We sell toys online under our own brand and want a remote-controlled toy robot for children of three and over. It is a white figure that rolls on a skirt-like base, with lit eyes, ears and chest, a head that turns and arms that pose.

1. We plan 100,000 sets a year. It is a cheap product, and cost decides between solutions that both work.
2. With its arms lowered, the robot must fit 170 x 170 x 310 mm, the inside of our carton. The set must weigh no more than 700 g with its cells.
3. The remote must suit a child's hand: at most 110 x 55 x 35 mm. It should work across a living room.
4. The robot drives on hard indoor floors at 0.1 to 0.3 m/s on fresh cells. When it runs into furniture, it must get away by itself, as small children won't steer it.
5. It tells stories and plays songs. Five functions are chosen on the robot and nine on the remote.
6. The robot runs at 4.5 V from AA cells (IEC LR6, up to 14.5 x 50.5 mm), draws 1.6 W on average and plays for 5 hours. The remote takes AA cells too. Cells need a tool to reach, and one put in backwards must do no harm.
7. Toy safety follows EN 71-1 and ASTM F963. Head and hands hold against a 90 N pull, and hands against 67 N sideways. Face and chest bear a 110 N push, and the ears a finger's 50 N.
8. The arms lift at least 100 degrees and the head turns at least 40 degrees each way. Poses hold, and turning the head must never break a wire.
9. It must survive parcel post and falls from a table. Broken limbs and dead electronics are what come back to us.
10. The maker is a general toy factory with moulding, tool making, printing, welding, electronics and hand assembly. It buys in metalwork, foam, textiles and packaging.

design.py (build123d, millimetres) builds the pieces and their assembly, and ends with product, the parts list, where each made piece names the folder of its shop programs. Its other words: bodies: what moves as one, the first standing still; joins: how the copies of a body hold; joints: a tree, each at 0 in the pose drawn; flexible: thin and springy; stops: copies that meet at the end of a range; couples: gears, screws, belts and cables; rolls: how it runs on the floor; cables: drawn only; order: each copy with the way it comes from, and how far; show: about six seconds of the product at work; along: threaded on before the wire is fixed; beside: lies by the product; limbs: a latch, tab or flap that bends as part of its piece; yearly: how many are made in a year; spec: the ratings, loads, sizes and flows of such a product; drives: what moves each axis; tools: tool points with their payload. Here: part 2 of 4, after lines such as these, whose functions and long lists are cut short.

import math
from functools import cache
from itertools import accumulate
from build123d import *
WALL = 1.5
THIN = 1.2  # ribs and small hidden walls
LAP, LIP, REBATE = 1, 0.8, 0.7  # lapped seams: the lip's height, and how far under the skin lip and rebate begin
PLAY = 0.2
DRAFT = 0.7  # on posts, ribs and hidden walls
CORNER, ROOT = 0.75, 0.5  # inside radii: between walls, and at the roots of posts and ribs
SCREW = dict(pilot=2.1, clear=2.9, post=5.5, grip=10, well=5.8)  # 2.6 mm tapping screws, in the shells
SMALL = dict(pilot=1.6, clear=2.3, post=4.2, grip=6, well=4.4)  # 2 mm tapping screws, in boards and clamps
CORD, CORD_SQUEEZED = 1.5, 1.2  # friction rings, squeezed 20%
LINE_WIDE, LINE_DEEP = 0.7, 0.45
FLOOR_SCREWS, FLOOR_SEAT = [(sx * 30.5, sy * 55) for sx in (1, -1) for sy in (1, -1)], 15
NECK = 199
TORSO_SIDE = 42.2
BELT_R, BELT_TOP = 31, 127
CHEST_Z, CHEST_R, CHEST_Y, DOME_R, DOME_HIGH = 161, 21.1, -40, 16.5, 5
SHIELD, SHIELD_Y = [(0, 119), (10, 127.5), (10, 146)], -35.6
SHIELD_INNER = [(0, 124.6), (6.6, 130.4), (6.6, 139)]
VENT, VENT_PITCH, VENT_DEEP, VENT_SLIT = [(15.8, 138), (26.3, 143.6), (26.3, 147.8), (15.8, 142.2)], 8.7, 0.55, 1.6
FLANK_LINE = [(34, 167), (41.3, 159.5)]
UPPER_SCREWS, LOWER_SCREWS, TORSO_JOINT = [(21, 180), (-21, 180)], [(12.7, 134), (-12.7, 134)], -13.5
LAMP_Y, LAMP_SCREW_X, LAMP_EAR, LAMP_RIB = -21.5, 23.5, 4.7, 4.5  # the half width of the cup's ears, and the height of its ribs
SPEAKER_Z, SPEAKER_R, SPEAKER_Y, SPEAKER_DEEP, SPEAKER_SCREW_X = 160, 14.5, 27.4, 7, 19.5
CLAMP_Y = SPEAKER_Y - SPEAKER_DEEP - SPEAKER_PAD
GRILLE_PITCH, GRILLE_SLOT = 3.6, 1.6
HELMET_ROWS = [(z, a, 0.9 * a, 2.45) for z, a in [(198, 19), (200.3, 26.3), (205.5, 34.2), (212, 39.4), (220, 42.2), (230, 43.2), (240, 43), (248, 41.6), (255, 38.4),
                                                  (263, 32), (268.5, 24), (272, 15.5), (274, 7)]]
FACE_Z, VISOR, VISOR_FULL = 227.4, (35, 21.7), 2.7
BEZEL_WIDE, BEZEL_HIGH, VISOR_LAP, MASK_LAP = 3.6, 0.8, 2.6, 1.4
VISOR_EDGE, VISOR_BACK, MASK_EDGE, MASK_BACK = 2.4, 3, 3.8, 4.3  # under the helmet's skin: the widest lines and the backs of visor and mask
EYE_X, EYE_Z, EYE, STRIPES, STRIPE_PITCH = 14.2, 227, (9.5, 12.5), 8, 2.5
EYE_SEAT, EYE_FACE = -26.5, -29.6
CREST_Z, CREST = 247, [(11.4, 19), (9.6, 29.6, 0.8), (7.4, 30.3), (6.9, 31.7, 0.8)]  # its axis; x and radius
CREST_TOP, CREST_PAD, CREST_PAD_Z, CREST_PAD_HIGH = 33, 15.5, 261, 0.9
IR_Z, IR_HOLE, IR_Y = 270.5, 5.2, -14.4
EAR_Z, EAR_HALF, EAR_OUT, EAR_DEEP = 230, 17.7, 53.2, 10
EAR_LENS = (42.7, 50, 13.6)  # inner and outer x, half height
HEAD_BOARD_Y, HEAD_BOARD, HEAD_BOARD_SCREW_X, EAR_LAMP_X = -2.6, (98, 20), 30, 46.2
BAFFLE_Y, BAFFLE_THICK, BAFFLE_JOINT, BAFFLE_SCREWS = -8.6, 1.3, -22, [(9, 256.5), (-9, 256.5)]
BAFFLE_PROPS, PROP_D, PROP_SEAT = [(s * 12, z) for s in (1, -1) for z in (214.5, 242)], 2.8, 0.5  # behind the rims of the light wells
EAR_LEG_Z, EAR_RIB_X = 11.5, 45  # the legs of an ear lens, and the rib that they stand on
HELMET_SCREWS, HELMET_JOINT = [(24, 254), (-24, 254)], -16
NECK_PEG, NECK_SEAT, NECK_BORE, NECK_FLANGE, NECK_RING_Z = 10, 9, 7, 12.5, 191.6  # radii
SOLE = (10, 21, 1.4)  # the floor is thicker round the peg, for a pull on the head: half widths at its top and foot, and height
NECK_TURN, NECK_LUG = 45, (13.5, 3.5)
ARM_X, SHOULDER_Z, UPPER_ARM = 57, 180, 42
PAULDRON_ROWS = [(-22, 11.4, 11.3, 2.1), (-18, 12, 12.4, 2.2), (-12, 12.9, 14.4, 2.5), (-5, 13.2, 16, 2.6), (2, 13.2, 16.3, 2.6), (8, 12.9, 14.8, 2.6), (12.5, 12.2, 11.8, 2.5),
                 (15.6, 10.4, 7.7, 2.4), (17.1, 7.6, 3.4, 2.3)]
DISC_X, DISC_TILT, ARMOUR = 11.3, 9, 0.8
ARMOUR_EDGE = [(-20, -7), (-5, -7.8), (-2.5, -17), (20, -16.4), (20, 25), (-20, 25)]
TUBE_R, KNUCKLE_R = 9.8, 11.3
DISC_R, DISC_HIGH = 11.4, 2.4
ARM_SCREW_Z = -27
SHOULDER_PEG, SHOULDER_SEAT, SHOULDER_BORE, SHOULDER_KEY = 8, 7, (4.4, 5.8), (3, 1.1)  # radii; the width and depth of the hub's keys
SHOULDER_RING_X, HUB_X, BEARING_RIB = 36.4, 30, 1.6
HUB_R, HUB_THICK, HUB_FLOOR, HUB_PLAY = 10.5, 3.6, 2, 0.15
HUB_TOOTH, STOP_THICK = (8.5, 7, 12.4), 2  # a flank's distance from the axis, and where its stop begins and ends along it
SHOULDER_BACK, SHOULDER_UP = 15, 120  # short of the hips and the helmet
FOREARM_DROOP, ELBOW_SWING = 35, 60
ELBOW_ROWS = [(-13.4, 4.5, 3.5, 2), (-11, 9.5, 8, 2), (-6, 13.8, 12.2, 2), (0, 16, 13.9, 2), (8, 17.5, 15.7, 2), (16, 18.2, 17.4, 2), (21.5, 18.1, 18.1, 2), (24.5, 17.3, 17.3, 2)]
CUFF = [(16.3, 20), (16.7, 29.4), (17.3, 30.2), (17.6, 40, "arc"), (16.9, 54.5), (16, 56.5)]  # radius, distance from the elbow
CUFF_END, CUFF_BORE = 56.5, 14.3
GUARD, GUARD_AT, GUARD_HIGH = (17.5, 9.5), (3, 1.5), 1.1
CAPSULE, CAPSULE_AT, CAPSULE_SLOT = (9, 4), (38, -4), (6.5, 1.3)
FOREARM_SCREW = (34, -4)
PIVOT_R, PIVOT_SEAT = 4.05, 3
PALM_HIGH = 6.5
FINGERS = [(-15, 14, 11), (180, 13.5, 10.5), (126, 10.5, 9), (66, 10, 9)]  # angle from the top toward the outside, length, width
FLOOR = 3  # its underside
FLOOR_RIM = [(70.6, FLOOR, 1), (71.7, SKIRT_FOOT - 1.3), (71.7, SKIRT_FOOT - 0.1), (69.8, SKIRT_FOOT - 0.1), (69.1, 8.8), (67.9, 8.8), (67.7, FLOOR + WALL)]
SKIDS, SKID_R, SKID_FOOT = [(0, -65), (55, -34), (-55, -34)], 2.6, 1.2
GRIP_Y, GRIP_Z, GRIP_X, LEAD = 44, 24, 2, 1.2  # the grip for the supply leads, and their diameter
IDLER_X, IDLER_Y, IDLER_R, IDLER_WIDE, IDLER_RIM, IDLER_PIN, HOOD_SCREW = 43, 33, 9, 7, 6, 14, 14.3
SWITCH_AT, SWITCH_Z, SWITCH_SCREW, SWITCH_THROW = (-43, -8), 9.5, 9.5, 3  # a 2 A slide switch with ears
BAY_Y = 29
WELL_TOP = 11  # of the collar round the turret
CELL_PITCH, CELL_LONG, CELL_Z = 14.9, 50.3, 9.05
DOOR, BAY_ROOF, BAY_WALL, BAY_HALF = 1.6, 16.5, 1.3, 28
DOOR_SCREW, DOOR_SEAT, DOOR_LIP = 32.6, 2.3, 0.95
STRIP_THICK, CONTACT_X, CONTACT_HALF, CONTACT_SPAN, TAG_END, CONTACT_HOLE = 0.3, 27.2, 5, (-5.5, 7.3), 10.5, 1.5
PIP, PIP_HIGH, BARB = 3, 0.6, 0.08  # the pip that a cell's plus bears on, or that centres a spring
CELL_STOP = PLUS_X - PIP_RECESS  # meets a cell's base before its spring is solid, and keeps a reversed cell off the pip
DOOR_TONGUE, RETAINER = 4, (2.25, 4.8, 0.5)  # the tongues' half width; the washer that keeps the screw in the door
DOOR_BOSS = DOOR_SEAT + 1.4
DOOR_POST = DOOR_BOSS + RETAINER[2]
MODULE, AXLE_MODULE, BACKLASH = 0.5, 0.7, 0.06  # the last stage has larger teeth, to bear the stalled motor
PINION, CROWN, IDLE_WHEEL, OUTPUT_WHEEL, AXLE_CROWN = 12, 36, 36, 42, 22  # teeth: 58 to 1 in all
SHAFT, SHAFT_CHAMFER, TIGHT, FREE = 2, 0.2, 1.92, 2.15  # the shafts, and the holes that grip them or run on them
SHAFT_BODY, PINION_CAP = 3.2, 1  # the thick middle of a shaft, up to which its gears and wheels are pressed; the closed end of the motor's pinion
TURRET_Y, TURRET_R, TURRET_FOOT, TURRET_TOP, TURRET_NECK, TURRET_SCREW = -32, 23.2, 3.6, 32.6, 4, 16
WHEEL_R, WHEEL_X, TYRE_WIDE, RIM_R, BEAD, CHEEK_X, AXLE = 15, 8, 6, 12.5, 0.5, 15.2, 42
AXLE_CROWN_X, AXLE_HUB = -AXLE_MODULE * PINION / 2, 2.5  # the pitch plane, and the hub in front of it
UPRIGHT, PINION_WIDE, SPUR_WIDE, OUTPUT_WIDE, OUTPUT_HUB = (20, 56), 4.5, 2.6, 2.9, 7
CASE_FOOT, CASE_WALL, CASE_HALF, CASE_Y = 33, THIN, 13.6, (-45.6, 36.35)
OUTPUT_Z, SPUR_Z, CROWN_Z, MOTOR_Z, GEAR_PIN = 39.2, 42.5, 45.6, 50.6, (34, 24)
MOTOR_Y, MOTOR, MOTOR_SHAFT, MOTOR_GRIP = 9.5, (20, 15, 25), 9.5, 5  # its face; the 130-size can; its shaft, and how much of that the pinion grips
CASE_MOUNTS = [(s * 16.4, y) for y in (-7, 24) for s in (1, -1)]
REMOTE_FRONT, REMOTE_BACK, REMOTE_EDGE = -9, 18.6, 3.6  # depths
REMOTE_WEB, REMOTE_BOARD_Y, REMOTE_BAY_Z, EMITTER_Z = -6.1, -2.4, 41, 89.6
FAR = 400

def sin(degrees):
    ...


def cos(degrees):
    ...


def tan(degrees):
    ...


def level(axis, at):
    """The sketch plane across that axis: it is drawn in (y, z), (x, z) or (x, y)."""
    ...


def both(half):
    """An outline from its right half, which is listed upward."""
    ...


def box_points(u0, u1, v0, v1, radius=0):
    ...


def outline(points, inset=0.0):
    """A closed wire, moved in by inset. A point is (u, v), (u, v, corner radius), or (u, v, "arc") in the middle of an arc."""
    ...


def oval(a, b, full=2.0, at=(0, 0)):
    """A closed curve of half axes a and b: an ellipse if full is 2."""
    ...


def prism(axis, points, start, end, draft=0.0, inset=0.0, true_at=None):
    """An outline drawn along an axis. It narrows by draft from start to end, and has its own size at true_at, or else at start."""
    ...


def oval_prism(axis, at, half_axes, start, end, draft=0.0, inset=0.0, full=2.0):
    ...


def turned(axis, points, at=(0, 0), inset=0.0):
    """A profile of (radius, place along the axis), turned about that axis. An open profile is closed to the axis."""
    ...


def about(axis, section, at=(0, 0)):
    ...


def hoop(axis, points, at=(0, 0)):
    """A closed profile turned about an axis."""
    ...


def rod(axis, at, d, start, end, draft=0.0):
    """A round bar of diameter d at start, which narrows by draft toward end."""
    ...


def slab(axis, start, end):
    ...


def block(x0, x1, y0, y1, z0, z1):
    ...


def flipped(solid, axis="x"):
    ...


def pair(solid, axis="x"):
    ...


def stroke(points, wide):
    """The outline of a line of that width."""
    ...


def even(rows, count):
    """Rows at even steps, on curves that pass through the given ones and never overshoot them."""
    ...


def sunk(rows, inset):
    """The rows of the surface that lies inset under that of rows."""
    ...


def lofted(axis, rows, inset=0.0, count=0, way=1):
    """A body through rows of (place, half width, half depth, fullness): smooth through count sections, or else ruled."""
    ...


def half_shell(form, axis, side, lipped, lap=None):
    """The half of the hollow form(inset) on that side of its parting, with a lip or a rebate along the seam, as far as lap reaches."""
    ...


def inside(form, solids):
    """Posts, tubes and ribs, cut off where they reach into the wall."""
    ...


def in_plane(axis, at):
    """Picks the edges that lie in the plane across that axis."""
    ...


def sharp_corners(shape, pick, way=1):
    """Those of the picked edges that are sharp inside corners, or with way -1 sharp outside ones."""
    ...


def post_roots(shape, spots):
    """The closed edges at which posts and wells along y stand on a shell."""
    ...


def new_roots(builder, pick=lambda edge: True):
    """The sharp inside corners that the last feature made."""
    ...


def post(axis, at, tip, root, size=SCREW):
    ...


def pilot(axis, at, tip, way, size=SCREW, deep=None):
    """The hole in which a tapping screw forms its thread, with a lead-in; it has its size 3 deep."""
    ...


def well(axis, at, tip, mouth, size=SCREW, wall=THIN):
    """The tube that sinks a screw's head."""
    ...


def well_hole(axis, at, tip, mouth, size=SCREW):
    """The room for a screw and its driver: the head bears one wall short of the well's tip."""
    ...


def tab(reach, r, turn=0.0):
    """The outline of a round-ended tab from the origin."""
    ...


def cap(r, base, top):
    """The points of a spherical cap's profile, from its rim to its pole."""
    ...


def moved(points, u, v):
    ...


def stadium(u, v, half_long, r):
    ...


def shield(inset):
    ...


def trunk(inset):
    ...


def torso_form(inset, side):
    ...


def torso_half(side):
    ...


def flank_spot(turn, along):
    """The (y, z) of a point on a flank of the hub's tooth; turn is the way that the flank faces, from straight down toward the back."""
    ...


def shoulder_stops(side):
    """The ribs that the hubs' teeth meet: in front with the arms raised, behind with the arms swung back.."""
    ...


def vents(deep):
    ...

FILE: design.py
def make_torso_front():
    lamp_screws = [(s * LAMP_SCREW_X, CHEST_Z) for s in (1, -1)]
    (x, z0), (_, z1) = VENT[1:3]
    slits = [prism("y", box_points(x - VENT_SLIT, x - 0.1, z0, z1 - 1), -10, -40).moved(Pos(0, 0, -k * VENT_PITCH)) for k in (0, 1)]
    with BuildPart() as torso:
        add(torso_half(-1))
        add(shield(WALL + 0.1) & slab("z", 0, BELT_TOP + 2), mode=Mode.SUBTRACT)
        add(inside(torso_form(LIP, -1), [*(post("y", at, TORSO_JOINT, -40) for at in UPPER_SCREWS + LOWER_SCREWS), *(post("y", at, LAMP_Y - 1.6, -40, SMALL) for at in lamp_screws)]))
        fillet(post_roots(torso.part, UPPER_SCREWS + LOWER_SCREWS + lamp_screws), ROOT)
        add(pair(inside(torso_form(LIP, -1), shoulder_stops(-1))[0]))
        add([*(pilot("y", at, TORSO_JOINT, -1, deep=9.5) for at in UPPER_SCREWS), *(pilot("y", at, TORSO_JOINT, -1, deep=11.5) for at in LOWER_SCREWS)], mode=Mode.SUBTRACT)
        add([pilot("y", at, LAMP_Y - 1.6, -1, SMALL, 5.4) for at in lamp_screws], mode=Mode.SUBTRACT)
        add(rod("y", (0, CHEST_Z), 2 * (DOME_R + PLAY), CHEST_Y - 1, CHEST_Y + WALL + 1), mode=Mode.SUBTRACT)
        add(prism("y", both(SHIELD_INNER), SHIELD_Y - 1, SHIELD_Y + LINE_DEEP), mode=Mode.SUBTRACT)
        add(vents(VENT_DEEP), mode=Mode.SUBTRACT)
        add(pair(prism("y", stroke(FLANK_LINE, LINE_WIDE), -3, -40, -1) - trunk(LINE_DEEP)), mode=Mode.SUBTRACT)
        add([s for slit in slits for s in pair(slit)], mode=Mode.SUBTRACT)
    return torso.part


def make_torso_back():
    """All of the back."""
    speaker_screws = [(s * SPEAKER_SCREW_X, SPEAKER_Z) for s in (1, -1)]
    seat = hoop("y", [(SPEAKER_R - THIN - 0.15, 36), (SPEAKER_R - THIN, SPEAKER_Y), (SPEAKER_R + PLAY, SPEAKER_Y), (SPEAKER_R + PLAY, SPEAKER_Y - 2),
                      (SPEAKER_R + 1.3, SPEAKER_Y - 2), (SPEAKER_R + 1.5, 36)], (0, SPEAKER_Z))
    neck_x = NECK_LUG[0] * sin(NECK_TURN) + NECK_LUG[1]
    x, z = neck_x + 0.05, NECK_RING_Z - 4.6
    channel = [(x, NECK_RING_Z), (x, z), (19, z), (19, z + 1.3), (x + 1.7, z + 1.3, ROOT), (x + 1.7, NECK_RING_Z)]
    stops = pair(prism("y", channel, 4, 40, -DRAFT, true_at=NECK_LUG[0] * cos(NECK_TURN)))
    with BuildPart() as torso:
        add(torso_half(1))
        fillet(sharp_corners(torso.part, lambda edge: abs(edge.position_at(0.5).Z - NECK_RING_Z + 1) < 0.2), CORNER)  # under the ring's shelf
        add(inside(torso_form(REBATE, 1), shoulder_stops(1)))
        fillet(new_roots(torso), ROOT)
        add(inside(torso_form(REBATE, 1), [seat, *stops, *(well("y", at, TORSO_JOINT, 40) for at in UPPER_SCREWS + LOWER_SCREWS)]))
        add(inside(torso_form(REBATE, 1), [post("y", at, CLAMP_Y, 40, SMALL) for at in speaker_screws]))
        fillet(post_roots(torso.part, UPPER_SCREWS + LOWER_SCREWS + speaker_screws), ROOT)
        add([well_hole("y", at, TORSO_JOINT, 40) for at in UPPER_SCREWS + LOWER_SCREWS], mode=Mode.SUBTRACT)
        add([pilot("y", at, CLAMP_Y, 1, SMALL, 10.5) for at in speaker_screws], mode=Mode.SUBTRACT)
        with BuildSketch(level("y", SPEAKER_Y)):
            for k in range(-2, 3):
                with Locations((0, SPEAKER_Z + k * GRILLE_PITCH)):
                    SlotOverall(2 * math.sqrt((SPEAKER_R - 3) ** 2 - (k * GRILLE_PITCH) ** 2), GRILLE_SLOT)
        extrude(amount=-8, mode=Mode.SUBTRACT)
    return torso.part


def make_chest_dome():
    """About its own axis, y, with the chest ring's face at 0."""
    flange = WALL + THIN
    with BuildPart() as dome:
        add(turned("y", [(DOME_R + 1.5, flange), (DOME_R + 1.5, WALL + 0.05), (DOME_R, WALL + 0.05), *cap(DOME_R - 0.05, -0.3, -DOME_HIGH), (0, flange)]))
        add(turned("y", [(DOME_R - 1.4, flange), *cap(DOME_R - 1.5, 0.55, 1.4 - DOME_HIGH), (0, flange)]), mode=Mode.SUBTRACT)
    return dome.part


def make_lamp_cup():
    """Holds the chest lamp, and the dome in its ring."""
    rim = CHEST_Y + WALL + THIN + 0.05 - LAMP_Y
    with BuildPart() as cup:
        add(rod("y", (0, 0), 2 * (DOME_R + 1.4), 0, rim, 1))
        fillet(cup.edges().filter_by(in_plane("y", 0)), 1.4)
        add(prism("y", box_points(-LAMP_SCREW_X - 3, LAMP_SCREW_X + 3, -LAMP_EAR - CORNER, LAMP_EAR + CORNER, 1), 0, -1.6))
        add(pair(prism("y", box_points(-LAMP_SCREW_X - 2, LAMP_SCREW_X + 2, LAMP_EAR - 1.3, LAMP_EAR), 0, LAMP_RIB, 1), "z"))
        add(rod("y", (0, 0), 2 * (DOME_R - 0.2), -1.6, rim, -1), mode=Mode.SUBTRACT)
        add(rod("y", (0, 0), 7.6, -1, -4.5, 1))
        fillet(sharp_corners(cup.part, in_plane("y", -1.6)), CORNER)
        fillet(sharp_corners(cup.part, in_plane("y", 0)), ROOT)
        with BuildSketch(level("y", 0)):
            Circle(5.1 / 2)  # 5 mm LED
            with Locations((LAMP_SCREW_X, 0), (-LAMP_SCREW_X, 0)):
                Circle(SMALL["clear"] / 2)
        extrude(amount=5, mode=Mode.SUBTRACT)
    return cup.part


def make_speaker_clamp():
    with BuildPart() as clamp:
        with BuildSketch():
            SlotCenterToCenter(2 * SPEAKER_SCREW_X, 7)
            Circle(7)
            with Locations((SPEAKER_SCREW_X, 0), (-SPEAKER_SCREW_X, 0)):
                Circle(SMALL["clear"] / 2, mode=Mode.SUBTRACT)
        extrude(amount=1.6)
        add(prism("z", stadium(0, 0, SPEAKER_SCREW_X - 4, 0.6), 1.6, 4, 1))
    return clamp.part


# ---------------------------------------------------------------- Head
@cache
def skull(inset):
    return lofted("z", HELMET_ROWS, inset, 19)


def crest(inset):
    half = [(x - inset, r - inset, *more) for x, r, *more in CREST[1:]]
    points = [(CREST[0][0] - inset, CREST[0][1]), *half] if not inset else [(CREST[0][0] - inset, CREST[0][1]), (half[0][0], half[0][1] - 0.2), half[-1][:2]]
    section = [*points, (0, CREST_TOP - inset, "arc"), *((-p[0], *p[1:]) for p in reversed(points))]
    return about("x", Face(outline([(r, x, *more) for x, r, *more in section])), (0, CREST_Z)) & slab("z", CREST_PAD_Z, FAR)


def ear_outline(inner, outer, half, corner):
    """Straight toward the head, bowed outside."""
    return moved([(inner, -half), (outer - 1.8, -half, corner), (outer + 0.4, 0, 2 * half), (outer - 1.8, half, corner), (inner, half)], 0, EAR_Z)


def ear_pod(inset):
    """The front of the left pod."""
    with BuildPart() as pod:
        add(prism("y", ear_outline(30, EAR_OUT, EAR_HALF, 7), 4, inset - EAR_DEEP, 2, inset, true_at=0))
        fillet(pod.faces().sort_by(Axis.Y)[0].edges(), 2.3 - inset)
    return pod.part


@cache
def helmet_form(inset):
    """The form of the front half; the back is its mirror image."""
    with BuildPart() as form:
        add(skull(inset))
        add(prism("y", box_points(-60, 60, NECK + 0.3, 300), 45, -45, 1, inset, true_at=0), mode=Mode.INTERSECT)
        add([crest(inset), *pair(ear_pod(inset))])
    return form.part


def face_oval(grow, start=-5, end=-60):
    return oval_prism("y", (0, FACE_Z), VISOR, start, end, inset=-grow, full=VISOR_FULL)


def draped(grow, lift, turn):
    """The point at that angle on the visor's outline, wider by grow, laid on the helmet and lifted off it."""
    rows, reach = sunk(even(HELMET_ROWS, 60), -lift), (abs(cos(turn)) ** VISOR_FULL + abs(sin(turn)) ** VISOR_FULL) ** (-1 / VISOR_FULL)
    x, z = (VISOR[0] + grow) * reach * cos(turn), FACE_Z + (VISOR[1] + grow) * reach * sin(turn)
    low, high = next((a, b) for a, b in zip(rows, rows[1:]) if b[0] > z)
    _, a, b, full = (u + (v - u) * (z - low[0]) / (high[0] - low[0]) for u, v in zip(low, high))
    return Vector(x, -b * (1 - (abs(x) / a) ** full) ** (1 / full), z)


def bevelled(*steps):
    """A body along y whose wall passes through draped outlines, from the inside out; each step is (grow, lift)."""
    loops = [[draped(*step, 108 + 9 * k) for k in range(40)] for step in steps]
    loops = [[Vector(p.X, -8, p.Z) for p in loops[0]], *loops, [Vector(p.X, -55, p.Z) for p in loops[-1]]]
    return Solid.make_loft([Wire([Edge.make_spline(loop, periodic=True, parameters=list(range(41)))]) for loop in loops], ruled=True)


def neck_peg():
    """The hollow peg that turns in the collar, with the groove for its friction ring."""
    z = NECK_RING_Z
    return hoop("z", [(NECK_BORE, NECK + 0.9), (NECK_BORE, z - 3.8), (NECK_FLANGE, z - 3.3), (NECK_FLANGE, z - 1.3), (NECK_SEAT, z - 1), (NECK_SEAT, z + 1),
                      (NECK_PEG, z + 1.1), (NECK_PEG, NECK + 0.9)])


def helmet_half(side):
    def form(inset):
        return helmet_form(inset) if side < 0 else flipped(helmet_form(inset), "y")

    pad = skull(-CREST_PAD_HIGH) & prism("y", box_points(-CREST_PAD, CREST_PAD, CREST_PAD_Z, 290, 7), 0, side * 50, 1, true_at=side * 20)
    bar = prism("y", ear_outline(EAR_OUT - 4, EAR_OUT + 0.7, EAR_HALF - 6, 2), 0, side * 3.5, 3)
    floor = NECK + 0.3 + WALL
    sole = prism("y", both([(SOLE[1], floor - 0.3), (SOLE[0], floor + SOLE[2])]), 0, side * 40, -1.5)
    with BuildPart() as helmet:
        add(half_shell(form, "y", side, side < 0, slab("z", floor + 2, FAR)))
        add(inside(form(LIP), [sole]))
        add([pad - skull(REBATE / 2) - crest(LIP - 0.2), *pair(bar - form(REBATE / 2))])
        add(rod("z", (0, 0), 2 * NECK_BORE, NECK - 1, NECK + 5), mode=Mode.SUBTRACT)
        add(neck_peg() & slab("y", 0, side * FAR))
    return helmet.part


def ear_window(inset, start, end):
    inner, outer, half = EAR_LENS
    return prism("y", ear_outline(inner, outer, half, 4), start, end, inset=inset)


def make_helmet_front():
    pocket = prism("y", box_points(-4.4, 4.4, IR_Z - 5, IR_Z + 12), IR_Y + 3, -35, -1)
    with BuildPart() as helmet:
        add(helmet_half(-1))
        add((skull(-BEZEL_HIGH) & bevelled((BEZEL_WIDE + 0.3, -0.6), (BEZEL_WIDE - 0.4, BEZEL_HIGH + 0.4))) - skull(LIP))
        add(bevelled((0, -WALL + 0.5), (BEZEL_WIDE - 1.2, BEZEL_HIGH + 0.3)), mode=Mode.SUBTRACT)
        add(inside(helmet_form(LIP), [pocket, *(post("y", at, HELMET_JOINT, -45) for at in HELMET_SCREWS), *(post("y", at, BAFFLE_JOINT, -45, SMALL) for at in BAFFLE_SCREWS)]))
        add([pilot("y", at, HELMET_JOINT, -1, deep=11) for at in HELMET_SCREWS], mode=Mode.SUBTRACT)
        add([pilot("y", at, BAFFLE_JOINT, -1, SMALL, 8.5) for at in BAFFLE_SCREWS], mode=Mode.SUBTRACT)
        add([rod("y", (0, IR_Z), IR_HOLE, IR_Y, -40, -DRAFT), block(-3.1, 3.1, IR_Y, IR_Y + 4, IR_Z - 8, IR_Z + 3.1)], mode=Mode.SUBTRACT)
        add(pair(ear_window(0, -EAR_DEEP + WALL + 1, -20)), mode=Mode.SUBTRACT)
    return helmet.part


def make_helmet_back():
    """Four props back the light baffle against a push on the visor, and a rib in each pod backs the ear lens. All of the back."""
    props = [rod("y", at, PROP_D, BAFFLE_Y - PROP_SEAT + 0.05, 45, -DRAFT) for at in BAFFLE_PROPS]
    ribs = pair(prism("y", box_points(EAR_RIB_X - THIN / 2, EAR_RIB_X + THIN / 2, EAR_Z - EAR_HALF, EAR_Z + EAR_HALF), LAP + PLAY, EAR_DEEP, -DRAFT))
    back = flipped(helmet_form(REBATE), "y")
    lug = prism("z", tab(*NECK_LUG, 90), 0, NECK) & prism("y", box_points(-5, 5, NECK_RING_Z - 2.9, NECK_RING_Z - 1.2), NECK_SEAT + 1, 20, 1)
    with BuildPart() as helmet:
        add(helmet_half(1))
        add(lug)
        add(inside(back, [*(well("y", at, HELMET_JOINT, 45) for at in HELMET_SCREWS), *props, *ribs]))
        fillet(new_roots(helmet, lambda edge: edge.position_at(0.5).Y > 2), ROOT)
        add([well_hole("y", at, HELMET_JOINT, 45) for at in HELMET_SCREWS], mode=Mode.SUBTRACT)
    return helmet.part


def make_visor():
    """Its flange is widest well behind the face that seats, so that the gate's vestige stands clear of the helmet."""
    with BuildPart() as visor:
        add(skull(WALL + 0.05) & bevelled((VISOR_LAP - 1, -VISOR_BACK - 0.3), (VISOR_LAP + PLAY, -VISOR_EDGE), (VISOR_LAP - PLAY, 0.3 - WALL)))
        add(skull(WALL - 0.5) & face_oval(-PLAY))
        add(skull(VISOR_BACK), mode=Mode.SUBTRACT)
    return visor.part


def eyes(inset, start, end, draft=0.0):
    return [oval_prism("y", (s * EYE_X, EYE_Z), EYE, start, end, draft, inset) for s in (1, -1)]


def make_eye_mask():
    """The black ground behind the visor. It too is widest well behind its face, for its gate."""
    with BuildPart() as mask:
        add(skull(VISOR_BACK + 0.05) & bevelled((MASK_LAP - 1.2, -MASK_BACK - 0.3), (MASK_LAP, -MASK_EDGE), (MASK_LAP - 2 * PLAY, 0.3 - VISOR_BACK)))
        add(skull(MASK_BACK) - eyes(-THIN, EYE_SEAT, -45, -1), mode=Mode.SUBTRACT)
        fillet(sharp_corners(mask.part, lambda edge: True), ROOT)
        add(eyes(-0.05, EYE_SEAT + 1, -45, 1), mode=Mode.SUBTRACT)
    return mask.part


def make_eye_lens():
    """Both eyes in one frosted moulding, each with its stripes."""
    with BuildPart() as lens:
        add([*eyes(-1.6, EYE_SEAT + THIN, EYE_SEAT), prism("y", box_points(-6, 6, EYE_Z - 4, EYE_Z + 4), EYE_SEAT + THIN, EYE_SEAT)])
        add(eyes(0.15, EYE_SEAT, EYE_FACE, 1))
        add(eyes(1.4, EYE_SEAT + THIN, EYE_FACE + 1.5, 1), mode=Mode.SUBTRACT)
        heights = [(k - (STRIPES - 1) / 2) * STRIPE_PITCH for k in range(STRIPES)]
        stripes = [stadium(s * EYE_X, EYE_Z + h, EYE[0] * math.sqrt(1 - (h / EYE[1]) ** 2) - 1.8, 0.65) for h in heights for s in (1, -1)]
        add([prism("y", points, EYE_FACE, EYE_FACE + 0.5, 45) for points in stripes], mode=Mode.SUBTRACT)
    return lens.part


def make_light_baffle():
    """Two light wells on a plate, which carries the head board and clamps lens, mask and visor.."""
    screws = [(s * HEAD_BOARD_SCREW_X, EAR_Z) for s in (1, -1)]
    top = BAFFLE_SCREWS[0][1] + 4.2
    plate = both([(22, EYE_Z - 15, 5), (34, EAR_Z - 4, 3), (34, EAR_Z + 4, 3), (13.2, EYE_Z + 18, 5), (13.2, top, 4)])
    with BuildPart() as baffle:
        add(prism("y", plate, BAFFLE_Y, BAFFLE_Y - BAFFLE_THICK))
        add(eyes(-1.4, BAFFLE_Y - 1, EYE_SEAT + THIN, DRAFT))
        add(eyes(0.1, BAFFLE_Y - BAFFLE_THICK, EYE_SEAT, -DRAFT), mode=Mode.SUBTRACT)
        fillet(sharp_corners(baffle.part, in_plane("y", BAFFLE_Y - BAFFLE_THICK)), CORNER)
        add([post("y", at, HEAD_BOARD_Y, BAFFLE_Y - 0.5, SMALL) for at in screws])
        add([well("y", at, BAFFLE_JOINT, BAFFLE_Y - 0.5, SMALL) for at in BAFFLE_SCREWS])
        fillet([edge for y in (BAFFLE_Y, BAFFLE_Y - BAFFLE_THICK) for edge in sharp_corners(baffle.part, in_plane("y", y))], ROOT)
        add([pilot("y", at, HEAD_BOARD_Y, -1, SMALL, 8) for at in screws], mode=Mode.SUBTRACT)
        add([well_hole("y", at, BAFFLE_JOINT, BAFFLE_Y + 1, SMALL) for at in BAFFLE_SCREWS], mode=Mode.SUBTRACT)
        add([rod("y", at, PROP_D + PLAY, BAFFLE_Y - PROP_SEAT, BAFFLE_Y + 0.1, -40) for at in BAFFLE_PROPS], mode=Mode.SUBTRACT)  # seats that steady the helmet's props
        with BuildSketch(level("y", BAFFLE_Y)):
            with Locations((EYE_X, EYE_Z), (-EYE_X, EYE_Z)):
                Circle(4)
        extrude(amount=BAFFLE_THICK, mode=Mode.SUBTRACT)
    return baffle.part


def make_ear_lens():
    """The left lens; the right one is the same, turned over. Its legs pass above and below the head board, and stand on a rib of the helmet's back."""
    inner, outer, half = EAR_LENS
    seat = -EAR_DEEP + WALL + 0.05
    with BuildPart() as lens:
        add(ear_window(0.15, seat, -EAR_DEEP - 0.5))
        add(prism("y", box_points(inner + 0.15, inner + 3.4, EAR_Z - half - 0.9, EAR_Z + half + 0.9), seat, seat + 1))
        add(ear_window(0.15, seat, seat + 1))
        add([prism("y", box_points(inner + 0.4, EAR_RIB_X + 1.9, EAR_Z + s * EAR_LEG_Z - 0.75, EAR_Z + s * EAR_LEG_Z + 0.75), seat + 0.5, LAP + PLAY - 0.05, DRAFT) for s in (1, -1)])
        add(prism("y", box_points(inner + 1.9, inner + 2.6, EAR_Z - half + 2, EAR_Z + half - 2), -EAR_DEEP - 1, -EAR_DEEP - 0.2), mode=Mode.SUBTRACT)
    return lens.part


# ---------------------------------------------------------------- Arms
# The upper arm is built about its shoulder, x pointing outward; both arms share its halves.
def disc_plane(inset):
    return Plane((DISC_X - inset, 0, 0), x_dir=(0, 1, 0), z_dir=(cos(DISC_TILT), 0, sin(DISC_TILT)))


@cache
def pauldron(inset):
    rows = sunk(even(PAULDRON_ROWS, 13), inset)
    rows[0], top = (PAULDRON_ROWS[0][0] + inset * 0.8, *rows[0][1:]), rows[-1][0] - 0.1
    with BuildPart() as form:
        add(Solid.make_loft([level("z", z) * oval(a, b, full) for z, a, b, full in rows]))
        add(disc_plane(inset) * rod("z", (0, 0), 2 * (DISC_R + 1 - inset), -3.5, 1, 12))
        add(disc_plane(inset) * slab("z", 0, 30), mode=Mode.SUBTRACT)
        add(prism("y", both([(0, top), (20, top - 20 * tan(2)), (20, 30)]), -30, 30), mode=Mode.SUBTRACT)
    return form.part


@cache
def upper_arm_form(inset):
    knuckle = about("x", Face(outline([(0, inset - KNUCKLE_R), (KNUCKLE_R - inset, 0, "arc"), (0, KNUCKLE_R - inset)])), (0, -UPPER_ARM))
    with BuildPart() as form:
        add(pauldron(inset))
        add([rod("z", (0, 0), 2 * (TUBE_R - inset), -15, -UPPER_ARM + 2), knuckle])
    return form.part


def upper_arm_half(side):
    """side 1 is the outer half. A sleeve in the knuckle takes the elbow's pivot."""
    armour = (pauldron(-ARMOUR) & prism("y", ARMOUR_EDGE, -30, 30) & slab("x", 0, side * FAR)) - upper_arm_form(REBATE / 2)
    bore = PIVOT_SEAT + CORD_SQUEEZED
    with BuildPart() as arm:
        add(half_shell(upper_arm_form, "x", side, side > 0))
        add(armour)
        add(inside(upper_arm_form(LIP if side > 0 else REBATE), [rod("x", (0, -UPPER_ARM), 2 * (bore + 1.4), 0, side * 15, -DRAFT)]))
        add(turned("x", [(bore, -side), (bore, 1.5 + side * 1.5), (bore + 0.14, side * (KNUCKLE_R - 2)), (bore + 1.5, side * (KNUCKLE_R + 0.5))], (0, -UPPER_ARM)), mode=Mode.SUBTRACT)
    return arm.part


def shoulder_keys(grow, start, end):
    """The hub's three keys, or their grooves in the peg: one on top and one at each side, so that the hub fits one way only.."""
    wide, deep = SHOULDER_KEY
    key = prism("x", box_points(-wide / 2, wide / 2, SHOULDER_SEAT - deep, SHOULDER_SEAT + 0.5), start, end, 0.5, -grow)
    return [key.rotate(Axis.X, turn) for turn in (-90, 0, 90)]


def make_upper_arm_inner():
    """Its hollow peg runs on into the shell, to which six ribs tie it."""
    ring, end, root = SHOULDER_RING_X - ARM_X, HUB_X - ARM_X, TORSO_SIDE - ARM_X + PLAY
    peg, spigot, (narrow, wide) = SHOULDER_PEG, SHOULDER_SEAT - HUB_PLAY, SHOULDER_BORE
    ribs = [prism("x", box_points(-0.5, 0.5, ARM_SCREW_Z + 3.5, -wide), -3.5, -15, -DRAFT).rotate(Axis.X, turn) for turn in range(0, 360, 60)]
    with BuildPart() as arm:
        add(upper_arm_half(-1))
        fillet(sharp_corners(arm.part, lambda edge: edge.position_at(0.5).X < -2 and ARM_SCREW_Z < edge.position_at(0.5).Z < PAULDRON_ROWS[0][0] + 2), CORNER)  # the pauldron's foot
        add(turned("x", [(wide + 1.1, -3), (wide + 1.25, -9.5), (peg + 0.8, -11.9), (peg + 0.75, root + 0.7), (peg + 0.1, root), (peg, ring + 1.3), (peg - 0.3, ring + 1),
                         (SHOULDER_SEAT + 0.02, ring + 1), (SHOULDER_SEAT - 0.02, ring - 0.9), (spigot, ring - 1.1), (spigot - 0.1, end + 0.5), (spigot - 0.5, end)]))
        fillet(new_roots(arm, lambda edge: edge.is_closed and -11.9 < edge.position_at(0).X < -10), ROOT)
        add(inside(upper_arm_form(REBATE), ribs))
        add(shoulder_keys(0.08, end - 0.1, ring - 1.3), mode=Mode.SUBTRACT)
        add(turned("x", [(SCREW["clear"] / 2, end - 1), (SCREW["clear"] / 2, end + HUB_FLOOR), (narrow, end + HUB_FLOOR), (narrow + 0.15, ring + 2), (wide - 0.35, ring + 3), (wide, -2)]), mode=Mode.SUBTRACT)
        add(inside(upper_arm_form(REBATE), [well("x", (0, ARM_SCREW_Z), -2, -15)]))
        add(well_hole("x", (0, ARM_SCREW_Z), -2, -11), mode=Mode.SUBTRACT)
    return arm.part


def make_upper_arm_outer():
    """Its long post takes the shoulder screw; the post's core hole takes the disc's peg."""
    tip = HUB_X - ARM_X + HUB_FLOOR + PLAY
    grooves = [block(0, 15, s * 5.5 - LINE_WIDE / 2, s * 5.5 + LINE_WIDE / 2, -UPPER_ARM + 9, PAULDRON_ROWS[0][0]) - rod("z", (0, 0), 2 * (TUBE_R - LINE_DEEP), 0, -FAR) for s in (1, -1)]
    with BuildPart() as arm:
        add(upper_arm_half(1))
        add(upper_arm_form(LIP) & rod("x", (0, 0), 6.6, -8, 20, -DRAFT))
        add(rod("x", (0, 0), SCREW["post"], tip, -7, -DRAFT))
        add([pilot("x", (0, 0), tip, 1, deep=-6 - tip), turned("x", [(1.85, -6.5), (2, 5), (2, 9), (2.15, 20)])], mode=Mode.SUBTRACT)
        add(inside(upper_arm_form(LIP), [post("x", (0, ARM_SCREW_Z), -2, 15)]))
        add(pilot("x", (0, ARM_SCREW_Z), -2, 1), mode=Mode.SUBTRACT)
        add(grooves, mode=Mode.SUBTRACT)
    return arm.part


def make_shoulder_disc():
    """Glossy black and unlit."""
    seat = disc_plane(-ARMOUR - 0.02)
    with BuildPart() as disc:
        add(seat * turned("z", [(DISC_R, 0), *cap(DISC_R - 0.1, 1, DISC_HIGH), (0, 0)]))
        add(turned("x", [(1.7, 5.5), (1.96, 6.2), (1.96, DISC_X + ARMOUR + 1)]))
    return disc.part


def make_shoulder_hub():
    """Keyed and screwed on the arm's peg. Its sleeve is the inner journal, its flange holds the arm in the torso, and its tooth ends the swing. About x, its face at 0.."""
    sleeve, turn = SHOULDER_RING_X - 1 - HUB_X, 180 - SHOULDER_UP
    with BuildPart() as hub:
        add(rod("x", (0, 0), 2 * HUB_R, 0, -HUB_THICK, DRAFT))
        add(prism("x", both([flank_spot(turn, HUB_TOOTH[2]), flank_spot(turn, 0)]), 0, -HUB_THICK, 0.5, true_at=-HUB_THICK / 2))
        add(hoop("x", [(SHOULDER_SEAT - 0.1, 0), (SHOULDER_PEG + 0.1, 0), (SHOULDER_PEG, sleeve), (SHOULDER_SEAT + 0.3, sleeve), (SHOULDER_SEAT + 0.02, sleeve - 0.3)]))
        add(shoulder_keys(0, 0, sleeve - 0.8))
        add(turned("x", [(SCREW["clear"] / 2, 1), (SCREW["clear"] / 2, -HUB_FLOOR), (HUB_R - 2, -HUB_FLOOR), (HUB_R - 1.9, -HUB_THICK - 1)]), mode=Mode.SUBTRACT)
    return hub.part


# The forearm is built about its elbow, and points along -y; the left arm's outer side is +x.
@cache
def elbow(inset):
    return lofted("y", ELBOW_ROWS, inset, 11, -1)


def cuff(inset):
    points = [(r, -s, *more) for r, s, *more in CUFF]
    return turned("y", points, inset=inset)


@cache
def forearm_form(inset):
    return elbow(inset) + cuff(inset)

def elbow_slot(grow=0.0):
    """The opening in which the upper arm's tube swings."""
    middle, half, wide = 90 - FOREARM_DROOP - ELBOW_SWING / 2, ELBOW_SWING / 2, TUBE_R + 0.25 + grow
    points = [(u, s * ((TUBE_R + 0.05 + grow) / cos(half) + u * tan(half))) for u, s in ((-0.5, 1), (-0.5, -1), (26, -1), (26, 1))]
    with BuildPart() as slot:
        add(prism("x", [(u * cos(middle) - v * sin(middle), u * sin(middle) + v * cos(middle)) for u, v in points], -wide, wide))
        fillet(slot.edges().filter_by(lambda e: abs(e.length - 26.5 / cos(half)) < 0.01), 9 + grow)
    return slot.part


def forearm_half(lipped):
    """The half toward +x, with its elbow guard and the boss on its cuff."""
    def guard(inset, draft):
        return oval_prism("x", (-GUARD_AT[0], GUARD_AT[1]), GUARD, TUBE_R - 1, 25, draft, inset)

    capsule = prism("x", stadium(-CAPSULE_AT[0], CAPSULE_AT[1], *CAPSULE), 10, 22, 8, true_at=17)
    mouth = turned("y", [(CUFF_BORE, 3 - CUFF_END), (CUFF_BORE, 1.2 - CUFF_END), (CUFF_BORE + 1.6, -0.5 - CUFF_END)])
    rib = hoop("y", [(CUFF_BORE - 1.5, 3.8 - CUFF_END), (18, 3.55 - CUFF_END), (18, 5.1 - CUFF_END), (CUFF_BORE - 1.5, 4.8 - CUFF_END)])
    with BuildPart() as arm:
        add(half_shell(forearm_form, "x", 1, lipped, slab("y", -14, 5.5 - CUFF_END)))
        add([(elbow(-GUARD_HIGH) & guard(0, 6)) - elbow(REBATE / 2), (cuff(-0.9) & capsule) - cuff(REBATE / 2)])
        add(guard(4, -2) - elbow(0.5 - GUARD_HIGH), mode=Mode.SUBTRACT)
        add(prism("x", stadium(-CAPSULE_AT[0], CAPSULE_AT[1], *CAPSULE_SLOT), 10, 22, -2, true_at=17) - cuff(-0.4), mode=Mode.SUBTRACT)
        add(inside(cuff(REBATE), [rib & slab("x", 0, FAR)]))
        add([elbow_slot(), mouth], mode=Mode.SUBTRACT)
    return arm.part


@cache
def make_left_forearm_outer():
    at = (-FOREARM_SCREW[0], FOREARM_SCREW[1])
    pivot = turned("x", [(PIVOT_SEAT, 1), (PIVOT_SEAT, 3), (PIVOT_R - 0.3, 3), (PIVOT_R, 3.4), (PIVOT_R + 0.22, 20)])
    with BuildPart() as arm:
        add(forearm_half(True))
        add(inside(forearm_form(LIP), [pivot, post("x", at, 4, 20), block(CUFF_BORE - 1, 20, 1 - CUFF_END + 0.9, 4 - CUFF_END, -0.9, 0.9)]))  # the last keys the claw
        add([pilot("x", (0, 0), 1, 1, deep=13), pilot("x", at, 4, 1, deep=11)], mode=Mode.SUBTRACT)
    return arm.part


@cache
def make_right_forearm_inner():
    at = (-FOREARM_SCREW[0], FOREARM_SCREW[1])
    with BuildPart() as arm:
        add(forearm_half(False))
        add(inside(forearm_form(REBATE), [rod("x", (0, 0), 2 * PIVOT_R - 0.05, -1, 20, -DRAFT), well("x", at, -4, 20)]))
        add([well_hole("x", (0, 0), -1, 22), well_hole("x", at, -4, 22)], mode=Mode.SUBTRACT)
    return arm.part


def make_right_forearm_outer():
    return mirror(make_left_forearm_outer(), Plane.YZ)


def make_left_forearm_inner():
    return mirror(make_right_forearm_inner(), Plane.YZ)


def finger(turn, long, wide, inset):
    """A claw that leans in toward its round tip."""
    rows = [(0, 1, 9.2, 4.3), (0.3, 0.98, 9.2, 4.2), (0.6, 0.88, 9.1, 3.7), (0.82, 0.7, 8.9, 2.9), (0.95, 0.44, 8.7, 1.8), (1, 0.16, 8.6, 0.7)]
    sections = [level("y", -CUFF_END - share * (long - inset)) * oval(size * (wide / 2 - inset), thick * (1 - inset / 4.3), at=(0, middle)) for share, size, middle, thick in rows]
    return Solid.make_loft(sections).rotate(Axis.Y, turn)


@cache
def claw_form(inset):
    r, back = CUFF_BORE - 0.15 - inset, 3.6 - CUFF_END + bool(inset)
    with BuildPart() as form:
        add(turned("y", [(r, back), *cap(r - 0.1, -CUFF_END - 0.3, inset - CUFF_END - PALM_HIGH), (0, back)]))
        add([finger(*sizes, inset) for sizes in FINGERS])
    return form.part


@cache
def make_left_claw():
    with BuildPart() as claw:
        add(claw_form(0))
        add(rod("y", (0, 0), 2 * CUFF_BORE + 1.2, 3.6 - CUFF_END, 2 - CUFF_END))
        fillet(sharp_corners(claw.part, in_plane("y", 2 - CUFF_END)), ROOT)
        add(claw_form(WALL), mode=Mode.SUBTRACT)
        fillet(sharp_corners(claw.part, in_plane("y", -CUFF_END - 0.3)), CORNER)
        add(block(CUFF_BORE - 1.1, 20, 1.8 - CUFF_END, 4 - CUFF_END, -1, 1), mode=Mode.SUBTRACT)
    return claw.part


def make_right_claw():
    return mirror(make_left_claw(), Plane.YZ)


# ---------------------------------------------------------------- Cell bay
# A bay is built with its door's outside at z = 0, the cells along x, the door's tongues at -x and its screw at +x.
ROBOT_BAY = Location((0, BAY_Y, FLOOR), (0, 0, 90))
REMOTE_BAY = Location(Plane((0, REMOTE_BACK, REMOTE_BAY_Z), x_dir=(0, 0, 1), z_dir=(0, -1, 0)))


def cell_rows(cells):
    return [(k - (cells - 1) / 2) * CELL_PITCH for k in range(cells)]


def valleys(cells):
    return [y + CELL_PITCH / 2 for y in cell_rows(cells)[:-1]]


def contact_places(cells):
    """(end, y) of the two tagged contacts, minus first, and of the bridges that join the cells in series."""
    rows = cell_rows(cells)
    return [(1, rows[0]), ((-1) ** cells, rows[-1])], [((-1) ** (k + 1), y) for k, y in enumerate(valleys(cells))]


def bay_outline(cells):
    return box_points(-BAY_HALF, BAY_HALF, -cells * CELL_PITCH / 2, cells * CELL_PITCH / 2, 0.8)


def bay_box(cells, grow=BAY_WALL):
    """The outside of the bay, with the collar round the door's seat."""
    with BuildPart() as box:
        add(prism("z", bay_outline(cells), 0.5, BAY_ROOF + grow, DRAFT, -grow, BAY_ROOF))
        add(prism("z", bay_outline(cells), 0.5, DOOR + grow, inset=-1.2 - grow))
        fillet(new_roots(box), ROOT)
        add(prism("z", moved(tab(DOOR_SCREW - BAY_HALF, 4.1 + grow), BAY_HALF, 0), 0.5, DOOR_POST + grow, 1))
    return box.part


def contact_ribs(end, y, half):
    """The slot for a contact: two hooks in front of its edges, which also stop the cells, and ribs behind."""
    front, ribs = CONTACT_X - STRIP_THICK - 0.04, []
    for s in (1, -1):
        hook = [(CELL_STOP, half - 1), (front, half - 1), (front, half + 0.03), (BAY_HALF + 0.5, half + 0.03), (BAY_HALF + 0.5, half + 1.3), (CELL_STOP, half + 1.3)]
        for points, foot in ((hook, CELL_Z + 1.5), (box_points(CONTACT_X + 0.02, BAY_HALF + 0.5, half - 2.9, half - 1.9), CELL_Z - 1)):
            ribs.append(prism("z", [(end * p[0], y + s * p[1]) for p in points], BAY_ROOF + 0.3, foot, DRAFT, true_at=BAY_ROOF - 3))
    return ribs


def bay_room(cells):
    tagged, bridges = contact_places(cells)
    slot = moved([(0.1, -1), (0.1, 3.2), (-4.2, 3.2), (-4.2, DOOR_LIP), (-1.5, DOOR_LIP), (-1.5, -1)], -BAY_HALF, 0)  # for a tongue of the door
    with BuildPart() as room:
        add(prism("z", bay_outline(cells), 0, BAY_ROOF, DRAFT, true_at=BAY_ROOF))
        add([prism("z", box_points(-18, 18, y - 0.55, y + 0.55), BAY_ROOF + 0.3, BAY_ROOF - 4, 1) for y in valleys(cells)], mode=Mode.SUBTRACT)
        fillet(room.edges().filter_by(in_plane("z", BAY_ROOF)), BAY_WALL / 2)
        add([rib for end, y in tagged for rib in contact_ribs(end, y, CONTACT_HALF)], mode=Mode.SUBTRACT)
        add([rib for end, y in bridges for rib in contact_ribs(end, y, CONTACT_HALF + CELL_PITCH / 2)], mode=Mode.SUBTRACT)
        add(prism("z", bay_outline(cells), -1, DOOR, inset=-1.2))
        add(prism("z", moved(tab(DOOR_SCREW - BAY_HALF - 1, 4.1), BAY_HALF + 1, 0), -1, DOOR_POST, 1, true_at=DOOR))
        add([prism("y", slot, y - DOOR_TONGUE - 0.3, y + DOOR_TONGUE + 0.3) for y in valleys(cells)])
        add([block(end * (CONTACT_X - 0.9), end * (CONTACT_X + 0.5), y - 1.8, y + 1.8, BAY_ROOF - 1, BAY_ROOF + 2) for end, y in tagged])
    return room.part


def door_post():
    return post("z", (DOOR_SCREW, 0), DOOR_SEAT + 9, DOOR_SEAT + 2), pilot("z", (DOOR_SCREW, 0), DOOR_POST, 1, deep=9)


def cell_door(cells):
    tongue = moved([(0.4, 0), (0.4, 1.3), (-3.5, 1.3), (-3.5, 0.4), (-3.1, 0)], -BAY_HALF, DOOR_LIP + 0.1)
    with BuildPart() as door:
        add(prism("z", bay_outline(cells), 0, DOOR, inset=-1))
        add(prism("z", moved(tab(DOOR_SCREW - BAY_HALF - 1.2, 3.9), BAY_HALF + 1.2, 0), 0, DOOR_BOSS, DRAFT) - slab("x", 0, BAY_HALF + 1.15))
        add(block(BAY_HALF, BAY_HALF + 2, -3.8, 3.8, 0, DOOR))
        add([prism("y", tongue, y - DOOR_TONGUE, y + DOOR_TONGUE) for y in valleys(cells)])
        add(turned("z", [(2.7, -1), (2.65, DOOR_SEAT), (SCREW["clear"] / 2, DOOR_SEAT), (SCREW["clear"] / 2, 6)], (DOOR_SCREW, 0)), mode=Mode.SUBTRACT)
    return door.part


def make_cell_door():
    return cell_door(3)


def make_remote_door():
    return cell_door(2)


def contact_outline(bridge):
    low, high = CONTACT_SPAN
    half = CONTACT_HALF + bridge * CELL_PITCH / 2
    tag = [] if bridge else [(1.5, high, 0.3), (1.5, TAG_END, 0.8)]
    return both([(half, low, 1), (half, 3.6), (half + BARB, 3.7), (half, 5.4), (half, high, 1), *tag])


def contact_hole(bridge):
    return (0, 0) if bridge else (0, TAG_END - 1.5)


def pip_places(bridge):
    return [(x, 0) for x in (cell_rows(2) if bridge else [0])]


def contact(bridge):
    """A nickel-plated plate with two barbs, and an embossed pip for each cell; y runs into the bay, and z toward the cell."""
    def pips(base):
        return [turned("z", [(PIP / 2 + PIP_HIGH, base), (PIP / 2, base + PIP_HIGH)], at) for at in pip_places(bridge)]

    with BuildPart() as plate:
        with BuildSketch():
            add(Face(outline(contact_outline(bridge))))
            with Locations(contact_hole(bridge)):
                Circle(CONTACT_HOLE / 2, mode=Mode.SUBTRACT)
        extrude(amount=STRIP_THICK)
        add(pips(STRIP_THICK))
        add(pips(0), mode=Mode.SUBTRACT)
    return plate.part


def make_tagged_contact():
    return contact(False)


def make_bridge_contact():
    return contact(True)


def idler_spots():
    return [(s * IDLER_X, IDLER_Y) for s in (1, -1)]


def switch_screws():
    return [(SWITCH_AT[0], SWITCH_AT[1] + s * SWITCH_SCREW) for s in (1, -1)]


def wire_grip():
    """Two slots on the cell bay take the pull of the supply leads off their tags."""
    slots = [prism("z", box_points(s * GRIP_X - LEAD / 2 + 0.1, s * GRIP_X + LEAD / 2 - 0.1, 0, 60), GRIP_Z - 1.5, GRIP_Z + 4, -1, true_at=GRIP_Z) for s in (1, -1)]
    return prism("z", box_points(-5, 5, GRIP_Y - 1, GRIP_Y + 1), FLOOR + BAY_ROOF + 0.5, GRIP_Z + 2.5, 1) - slots


def make_floor_plate():
    top, well_r, half = FLOOR + WALL, TURRET_R + 1, IDLER_WIDE / 2 + 0.4
    sunk_screws = [*((at, FLOOR_SEAT, FLOOR) for at in FLOOR_SCREWS), *((at, CASE_FOOT, FLOOR if at[1] < 0 else FLOOR + BAY_ROOF) for at in CASE_MOUNTS)]
    hood_screws = [(x, y + s * HOOD_SCREW) for x, y in idler_spots() for s in (1, -1)]
    boss, hole = door_post()
    with BuildPart() as plate:
        add(turned("z", FLOOR_RIM))
        add([turned("z", [(SKID_R, FLOOR + 0.2), (SKID_R - 0.9, SKID_FOOT, 1)], at) for at in SKIDS])
        add(rod("z", (0, TURRET_Y), 2 * (well_r + 1.5), top - 0.5, WELL_TOP, 1))
        fillet(sharp_corners(plate.part, in_plane("z", top)), ROOT)
        add([ROBOT_BAY * bay_box(3), ROBOT_BAY * boss, wire_grip()])
        add([well("z", at, tip, mouth + 0.5) for at, tip, mouth in sunk_screws])
        fillet(new_roots(plate, lambda edge: edge.is_closed and in_plane("z", FLOOR + BAY_ROOF + BAY_WALL)(edge)), ROOT)
        for x, y in idler_spots():
            add(prism("z", box_points(x - half - 1.4, x + half + 1.4, y - IDLER_R - 2.4, y + IDLER_R + 2.4), IDLER_R, top - 0.5, -1))
            add(prism("z", box_points(x - IDLER_PIN / 2 - 1.2, x + IDLER_PIN / 2 + 1.2, y - 1.9, y + 1.9), IDLER_R, top - 0.5, -1))
            add(prism("z", box_points(x - half, x + half, y - IDLER_R - 1, y + IDLER_R + 1), IDLER_R + 0.1, FLOOR - 1, -DRAFT), mode=Mode.SUBTRACT)
            add(rod("x", (y, IDLER_R), FREE, x - IDLER_PIN / 2 - 0.1, x + IDLER_PIN / 2 + 0.1), mode=Mode.SUBTRACT)
        add([*(post("z", at, IDLER_R, top - 0.5, SMALL) for at in hood_screws), *(post("z", at, SWITCH_Z, top - 0.5, SMALL) for at in switch_screws())])
        fillet(new_roots(plate, lambda edge: edge.is_closed), ROOT)
        add([rod("z", (0, TURRET_Y), 2 * well_r, WELL_TOP + 1, FLOOR - 1, -DRAFT), ROBOT_BAY * bay_room(3), ROBOT_BAY * hole], mode=Mode.SUBTRACT)
        add([well_hole("z", at, tip, mouth - 0.1) for at, tip, mouth in sunk_screws], mode=Mode.SUBTRACT)
        add([*(pilot("z", at, IDLER_R, -1, SMALL, 5) for at in hood_screws), *(pilot("z", at, SWITCH_Z, -1, SMALL, 7) for at in switch_screws())], mode=Mode.SUBTRACT)
        with BuildSketch(level("z", FLOOR)):
            with Locations(SWITCH_AT):
                RectangleRounded(4, 4 + SWITCH_THROW, 0.5)
        extrude(amount=WALL, mode=Mode.SUBTRACT)
    return plate.part


def make_idler_hood():
    """Closes over an idler and holds its pin."""
    half = IDLER_WIDE / 2 + 0.4

    def drum(grow):
        r = IDLER_R + 1 + grow
        return turned("x", [(r, -half - grow), (r, half + grow)]) & prism("z", box_points(-half - grow, half + grow, -r - 0.3, r + 0.3), 0, r + 1, 1)

    with BuildPart() as hood:
        add(drum(THIN))
        add(prism("z", [(v, u, *more) for u, v, *more in stadium(0, 0, HOOD_SCREW + 2.6, 2.6)], 0, 1.6))
        add(rod("x", (0, 0), 4.4, -IDLER_PIN / 2 - 1.2, IDLER_PIN / 2 + 1.2) & slab("z", 0, FAR))
        add([drum(0), rod("x", (0, 0), FREE, -IDLER_PIN / 2 - 0.1, IDLER_PIN / 2 + 0.1)], mode=Mode.SUBTRACT)
        add([rod("z", (0, s * HOOD_SCREW), SMALL["clear"], -1, 3) for s in (1, -1)], mode=Mode.SUBTRACT)
    return hood.part


def shaft_hole(d, z0, z1, at=(0, 0)):
    """A bore along z, with a lead-in at each end."""
    return turned("z", [(d / 2 + 0.4, z0 - 0.1), (d / 2, z0 + 0.3), (d / 2, z1 - 0.3), (d / 2 + 0.4, z1 + 0.1)], at)


def make_idler():
    """Its hub stands proud of its rim, and alone takes the side thrust.."""
    half, rim = IDLER_WIDE / 2, IDLER_RIM / 2
    with BuildPart() as idler:
        add([turned("z", [(IDLER_R - 0.6, -rim), (IDLER_R, 0, "arc"), (IDLER_R - 0.6, rim)]), rod("z", (0, 0), 5, -half, half)])
        add([hoop("z", [(2.4, s * (half + 0.1)), (2.5, s * 0.7), (IDLER_R - 2, s * 0.7), (IDLER_R - 1.9, s * (half + 0.1))]) for s in (1, -1)], mode=Mode.SUBTRACT)
        add(shaft_hole(FREE, -half, half), mode=Mode.SUBTRACT)
    return idler.part


# ---------------------------------------------------------------- Bump-and-go drive
def involute(angle):
    return math.tan(angle) - angle


def half_tooth(teeth, r, module):
    """Half the angle, in radians, that an involute tooth of 20 degrees takes up at radius r."""
    pitch = module * teeth / 2
    return (math.pi * module / 2 - BACKLASH) / (2 * pitch) + involute(math.radians(20)) - involute(math.acos(min(pitch * cos(20) / r, 1)))


def spur(teeth, z0, z1, gap_at_y=False, module=MODULE):
    pitch = module * teeth / 2
    root, tip = pitch - 1.25 * module, pitch + module
    foot = max(pitch * cos(20), root)
    flank = [*([(root,)] if foot > root else []), (foot,), ((foot + tip) / 2, "arc"), (tip,)]
    points = []
    for k in range(teeth):
        middle = 90 + (k + gap_at_y / 2) * 360 / teeth
        for way, steps in ((-1, flank), (1, flank[::-1])):
            points += [(r * cos(t := middle + way * math.degrees(half_tooth(teeth, r, module))), r * sin(t), *more) for r, *more in steps]
    return prism("z", points, z0, z1)


def pinion_teeth(foot, top, module=MODULE):
    """The ends of the teeth are chamfered at the foot, to slide into mesh."""
    tip = module * (PINION / 2 + 1)
    return spur(PINION, foot, top, module=module) & turned("z", [(tip - 0.8, foot - 0.2), (tip + 0.4, foot + 0.6), (tip + 0.4, top + 1)])


def crown_teeth(teeth, module):
    """Face teeth for the pinion, whose axis passes one pitch radius above z = 0; a gap lies at +y."""
    pitch, pinion = module * teeth / 2, module * PINION / 2
    sections = []
    for r in (pitch - 0.4 * module, pitch + 0.8 * module, pitch + 1.7 * module):
        rolling = r * PINION / teeth
        slope = math.tan(math.acos(pinion * cos(20) / rolling))
        wide = 2 * math.pi * r / teeth - 2 * rolling * half_tooth(PINION, rolling, module) - 1.5 * BACKLASH
        sections.append(level("y", r) * outline(both([(wide / 2 + (pinion - z - rolling) * slope, z) for z in (-1.25 * module, 0.8 * module)])))
    tooth = Solid.make_loft(sections, ruled=True)
    return [tooth.rotate(Axis.Z, (k + 0.5) * 360 / teeth) for k in range(teeth)]


def crown_disc(teeth, back, module):
    return rod("z", (0, 0), (teeth + 4) * module, back, -1.25 * module)


def make_motor_pinion():
    """Its bore is blind, and bottoms on the end of the motor's shaft."""
    with BuildPart() as gear:
        add(pinion_teeth(0, MOTOR_GRIP + PINION_CAP))
        add(shaft_hole(TIGHT, 0, 2 * MOTOR_GRIP) & slab("z", -1, MOTOR_GRIP), mode=Mode.SUBTRACT)
    return gear.part


def make_axle_pinion():
    """On the foot of the upright shaft, against its shoulder."""
    with BuildPart() as gear:
        add(pinion_teeth(0, PINION_WIDE, AXLE_MODULE))
        add(shaft_hole(TIGHT, 0, PINION_WIDE), mode=Mode.SUBTRACT)
    return gear.part


def make_crown_gear():
    """The first stage: a crown with its pitch plane at z = 0, and a pinion below."""
    plane = MOTOR_Z - MODULE * PINION / 2
    foot = SPUR_Z - 0.2 - plane
    with BuildPart() as gear:
        add([crown_disc(CROWN, CROWN_Z - plane, MODULE), *crown_teeth(CROWN, MODULE), pinion_teeth(foot, CROWN_Z - plane), rod("z", (0, 0), 4.6, -1, 0.4)])
        add(shaft_hole(FREE, foot, 0.4), mode=Mode.SUBTRACT)
    return gear.part


def make_spur_gear():
    """The second stage: a wheel on z = 0, and a pinion below."""
    foot = OUTPUT_Z - 0.3 - SPUR_Z
    with BuildPart() as gear:
        add([spur(IDLE_WHEEL, 0, SPUR_WIDE, True), pinion_teeth(foot, 0)])
        add(hoop("z", box_points(2.6, MODULE * IDLE_WHEEL / 2 - 2, 1.4, 3)), mode=Mode.SUBTRACT)
        add(shaft_hole(FREE, foot, SPUR_WIDE), mode=Mode.SUBTRACT)
    return gear.part


def make_output_gear():
    with BuildPart() as gear:
        add([spur(OUTPUT_WHEEL, 0, OUTPUT_WIDE, True), rod("z", (0, 0), 5.2, 1, OUTPUT_HUB, 1)])
        add(hoop("z", box_points(2.7, MODULE * OUTPUT_WHEEL / 2 - 2, 1.5, 3)), mode=Mode.SUBTRACT)
        add(shaft_hole(TIGHT, 0, OUTPUT_HUB), mode=Mode.SUBTRACT)
    return gear.part


def make_axle_crown():
    """Its pitch plane is z = 0. Its hub butts on the axle's shoulder, and the wheel behind it on the hub."""
    back = -AXLE_CROWN_X - WHEEL_X
    with BuildPart() as gear:
        add([crown_disc(AXLE_CROWN, -2.7, AXLE_MODULE), *crown_teeth(AXLE_CROWN, AXLE_MODULE), rod("z", (0, 0), 5, -2, back, 1), rod("z", (0, 0), 5, -2, AXLE_HUB, 1)])
        add(shaft_hole(TIGHT, back, AXLE_HUB), mode=Mode.SUBTRACT)
    return gear.part


def wire_shaft(long):
    with BuildPart() as shaft:
        Cylinder(SHAFT / 2, long, align=(Align.CENTER, Align.CENTER, Align.MIN))
        chamfer(shaft.edges().filter_by(GeomType.CIRCLE), SHAFT_CHAMFER)
    return shaft.part


def shaft_profile(long, low, high):
    """A shaft that is thick from low to high; the root of each shoulder lies in the lead-in of the bore that butts on it."""
    r, body, c = SHAFT / 2, SHAFT_BODY / 2, SHAFT_CHAMFER
    return [(0, 0), (r - c, 0), (r, c), (r, low - c), (r + c, low), (body, low), (body, high), (r + c, high), (r, high + c), (r, long - c), (r - c, long), (0, long)]


UPRIGHT_STEPS = (UPRIGHT[1] - UPRIGHT[0], PINION_WIDE, OUTPUT_Z - UPRIGHT[0])
AXLE_STEPS = (AXLE, AXLE / 2 + AXLE_CROWN_X + AXLE_HUB, AXLE / 2 + WHEEL_X)


def stepped_shaft(steps):
    with BuildPart() as shaft:
        with BuildSketch(Plane.XZ):
            add(Face(outline(shaft_profile(*steps))))
        revolve(axis=Axis.Z)
    return shaft.part


def make_upright_shaft():
    """Its shoulders stop the pinion and the output gear, and so set the turret's end play."""
    return stepped_shaft(UPRIGHT_STEPS)


def make_axle():
    """Its shoulders stop the crown and the left wheel, and so set the mesh and the end play."""
    return stepped_shaft(AXLE_STEPS)


def tyre_seat(under):
    """The rim's profile, with the bead that keeps the tyre on."""
    r, middle = RIM_R - under, TYRE_WIDE / 2
    return [(r, 0), (r + 0.04, middle - 1), (r + BEAD, middle), (r + 0.04, middle + 1), (r, TYRE_WIDE)]


def make_wheel():
    """About z, its inner face at 0."""
    hub = CHEEK_X - WHEEL_X - 0.2
    with BuildPart() as wheel:
        add(turned("z", [*tyre_seat(0), (RIM_R - 1.2, TYRE_WIDE), (RIM_R - 1.4, 1.5), (2.6, 1.5), (2.4, hub)]))
        add(shaft_hole(TIGHT, 0, hub), mode=Mode.SUBTRACT)
    return wheel.part
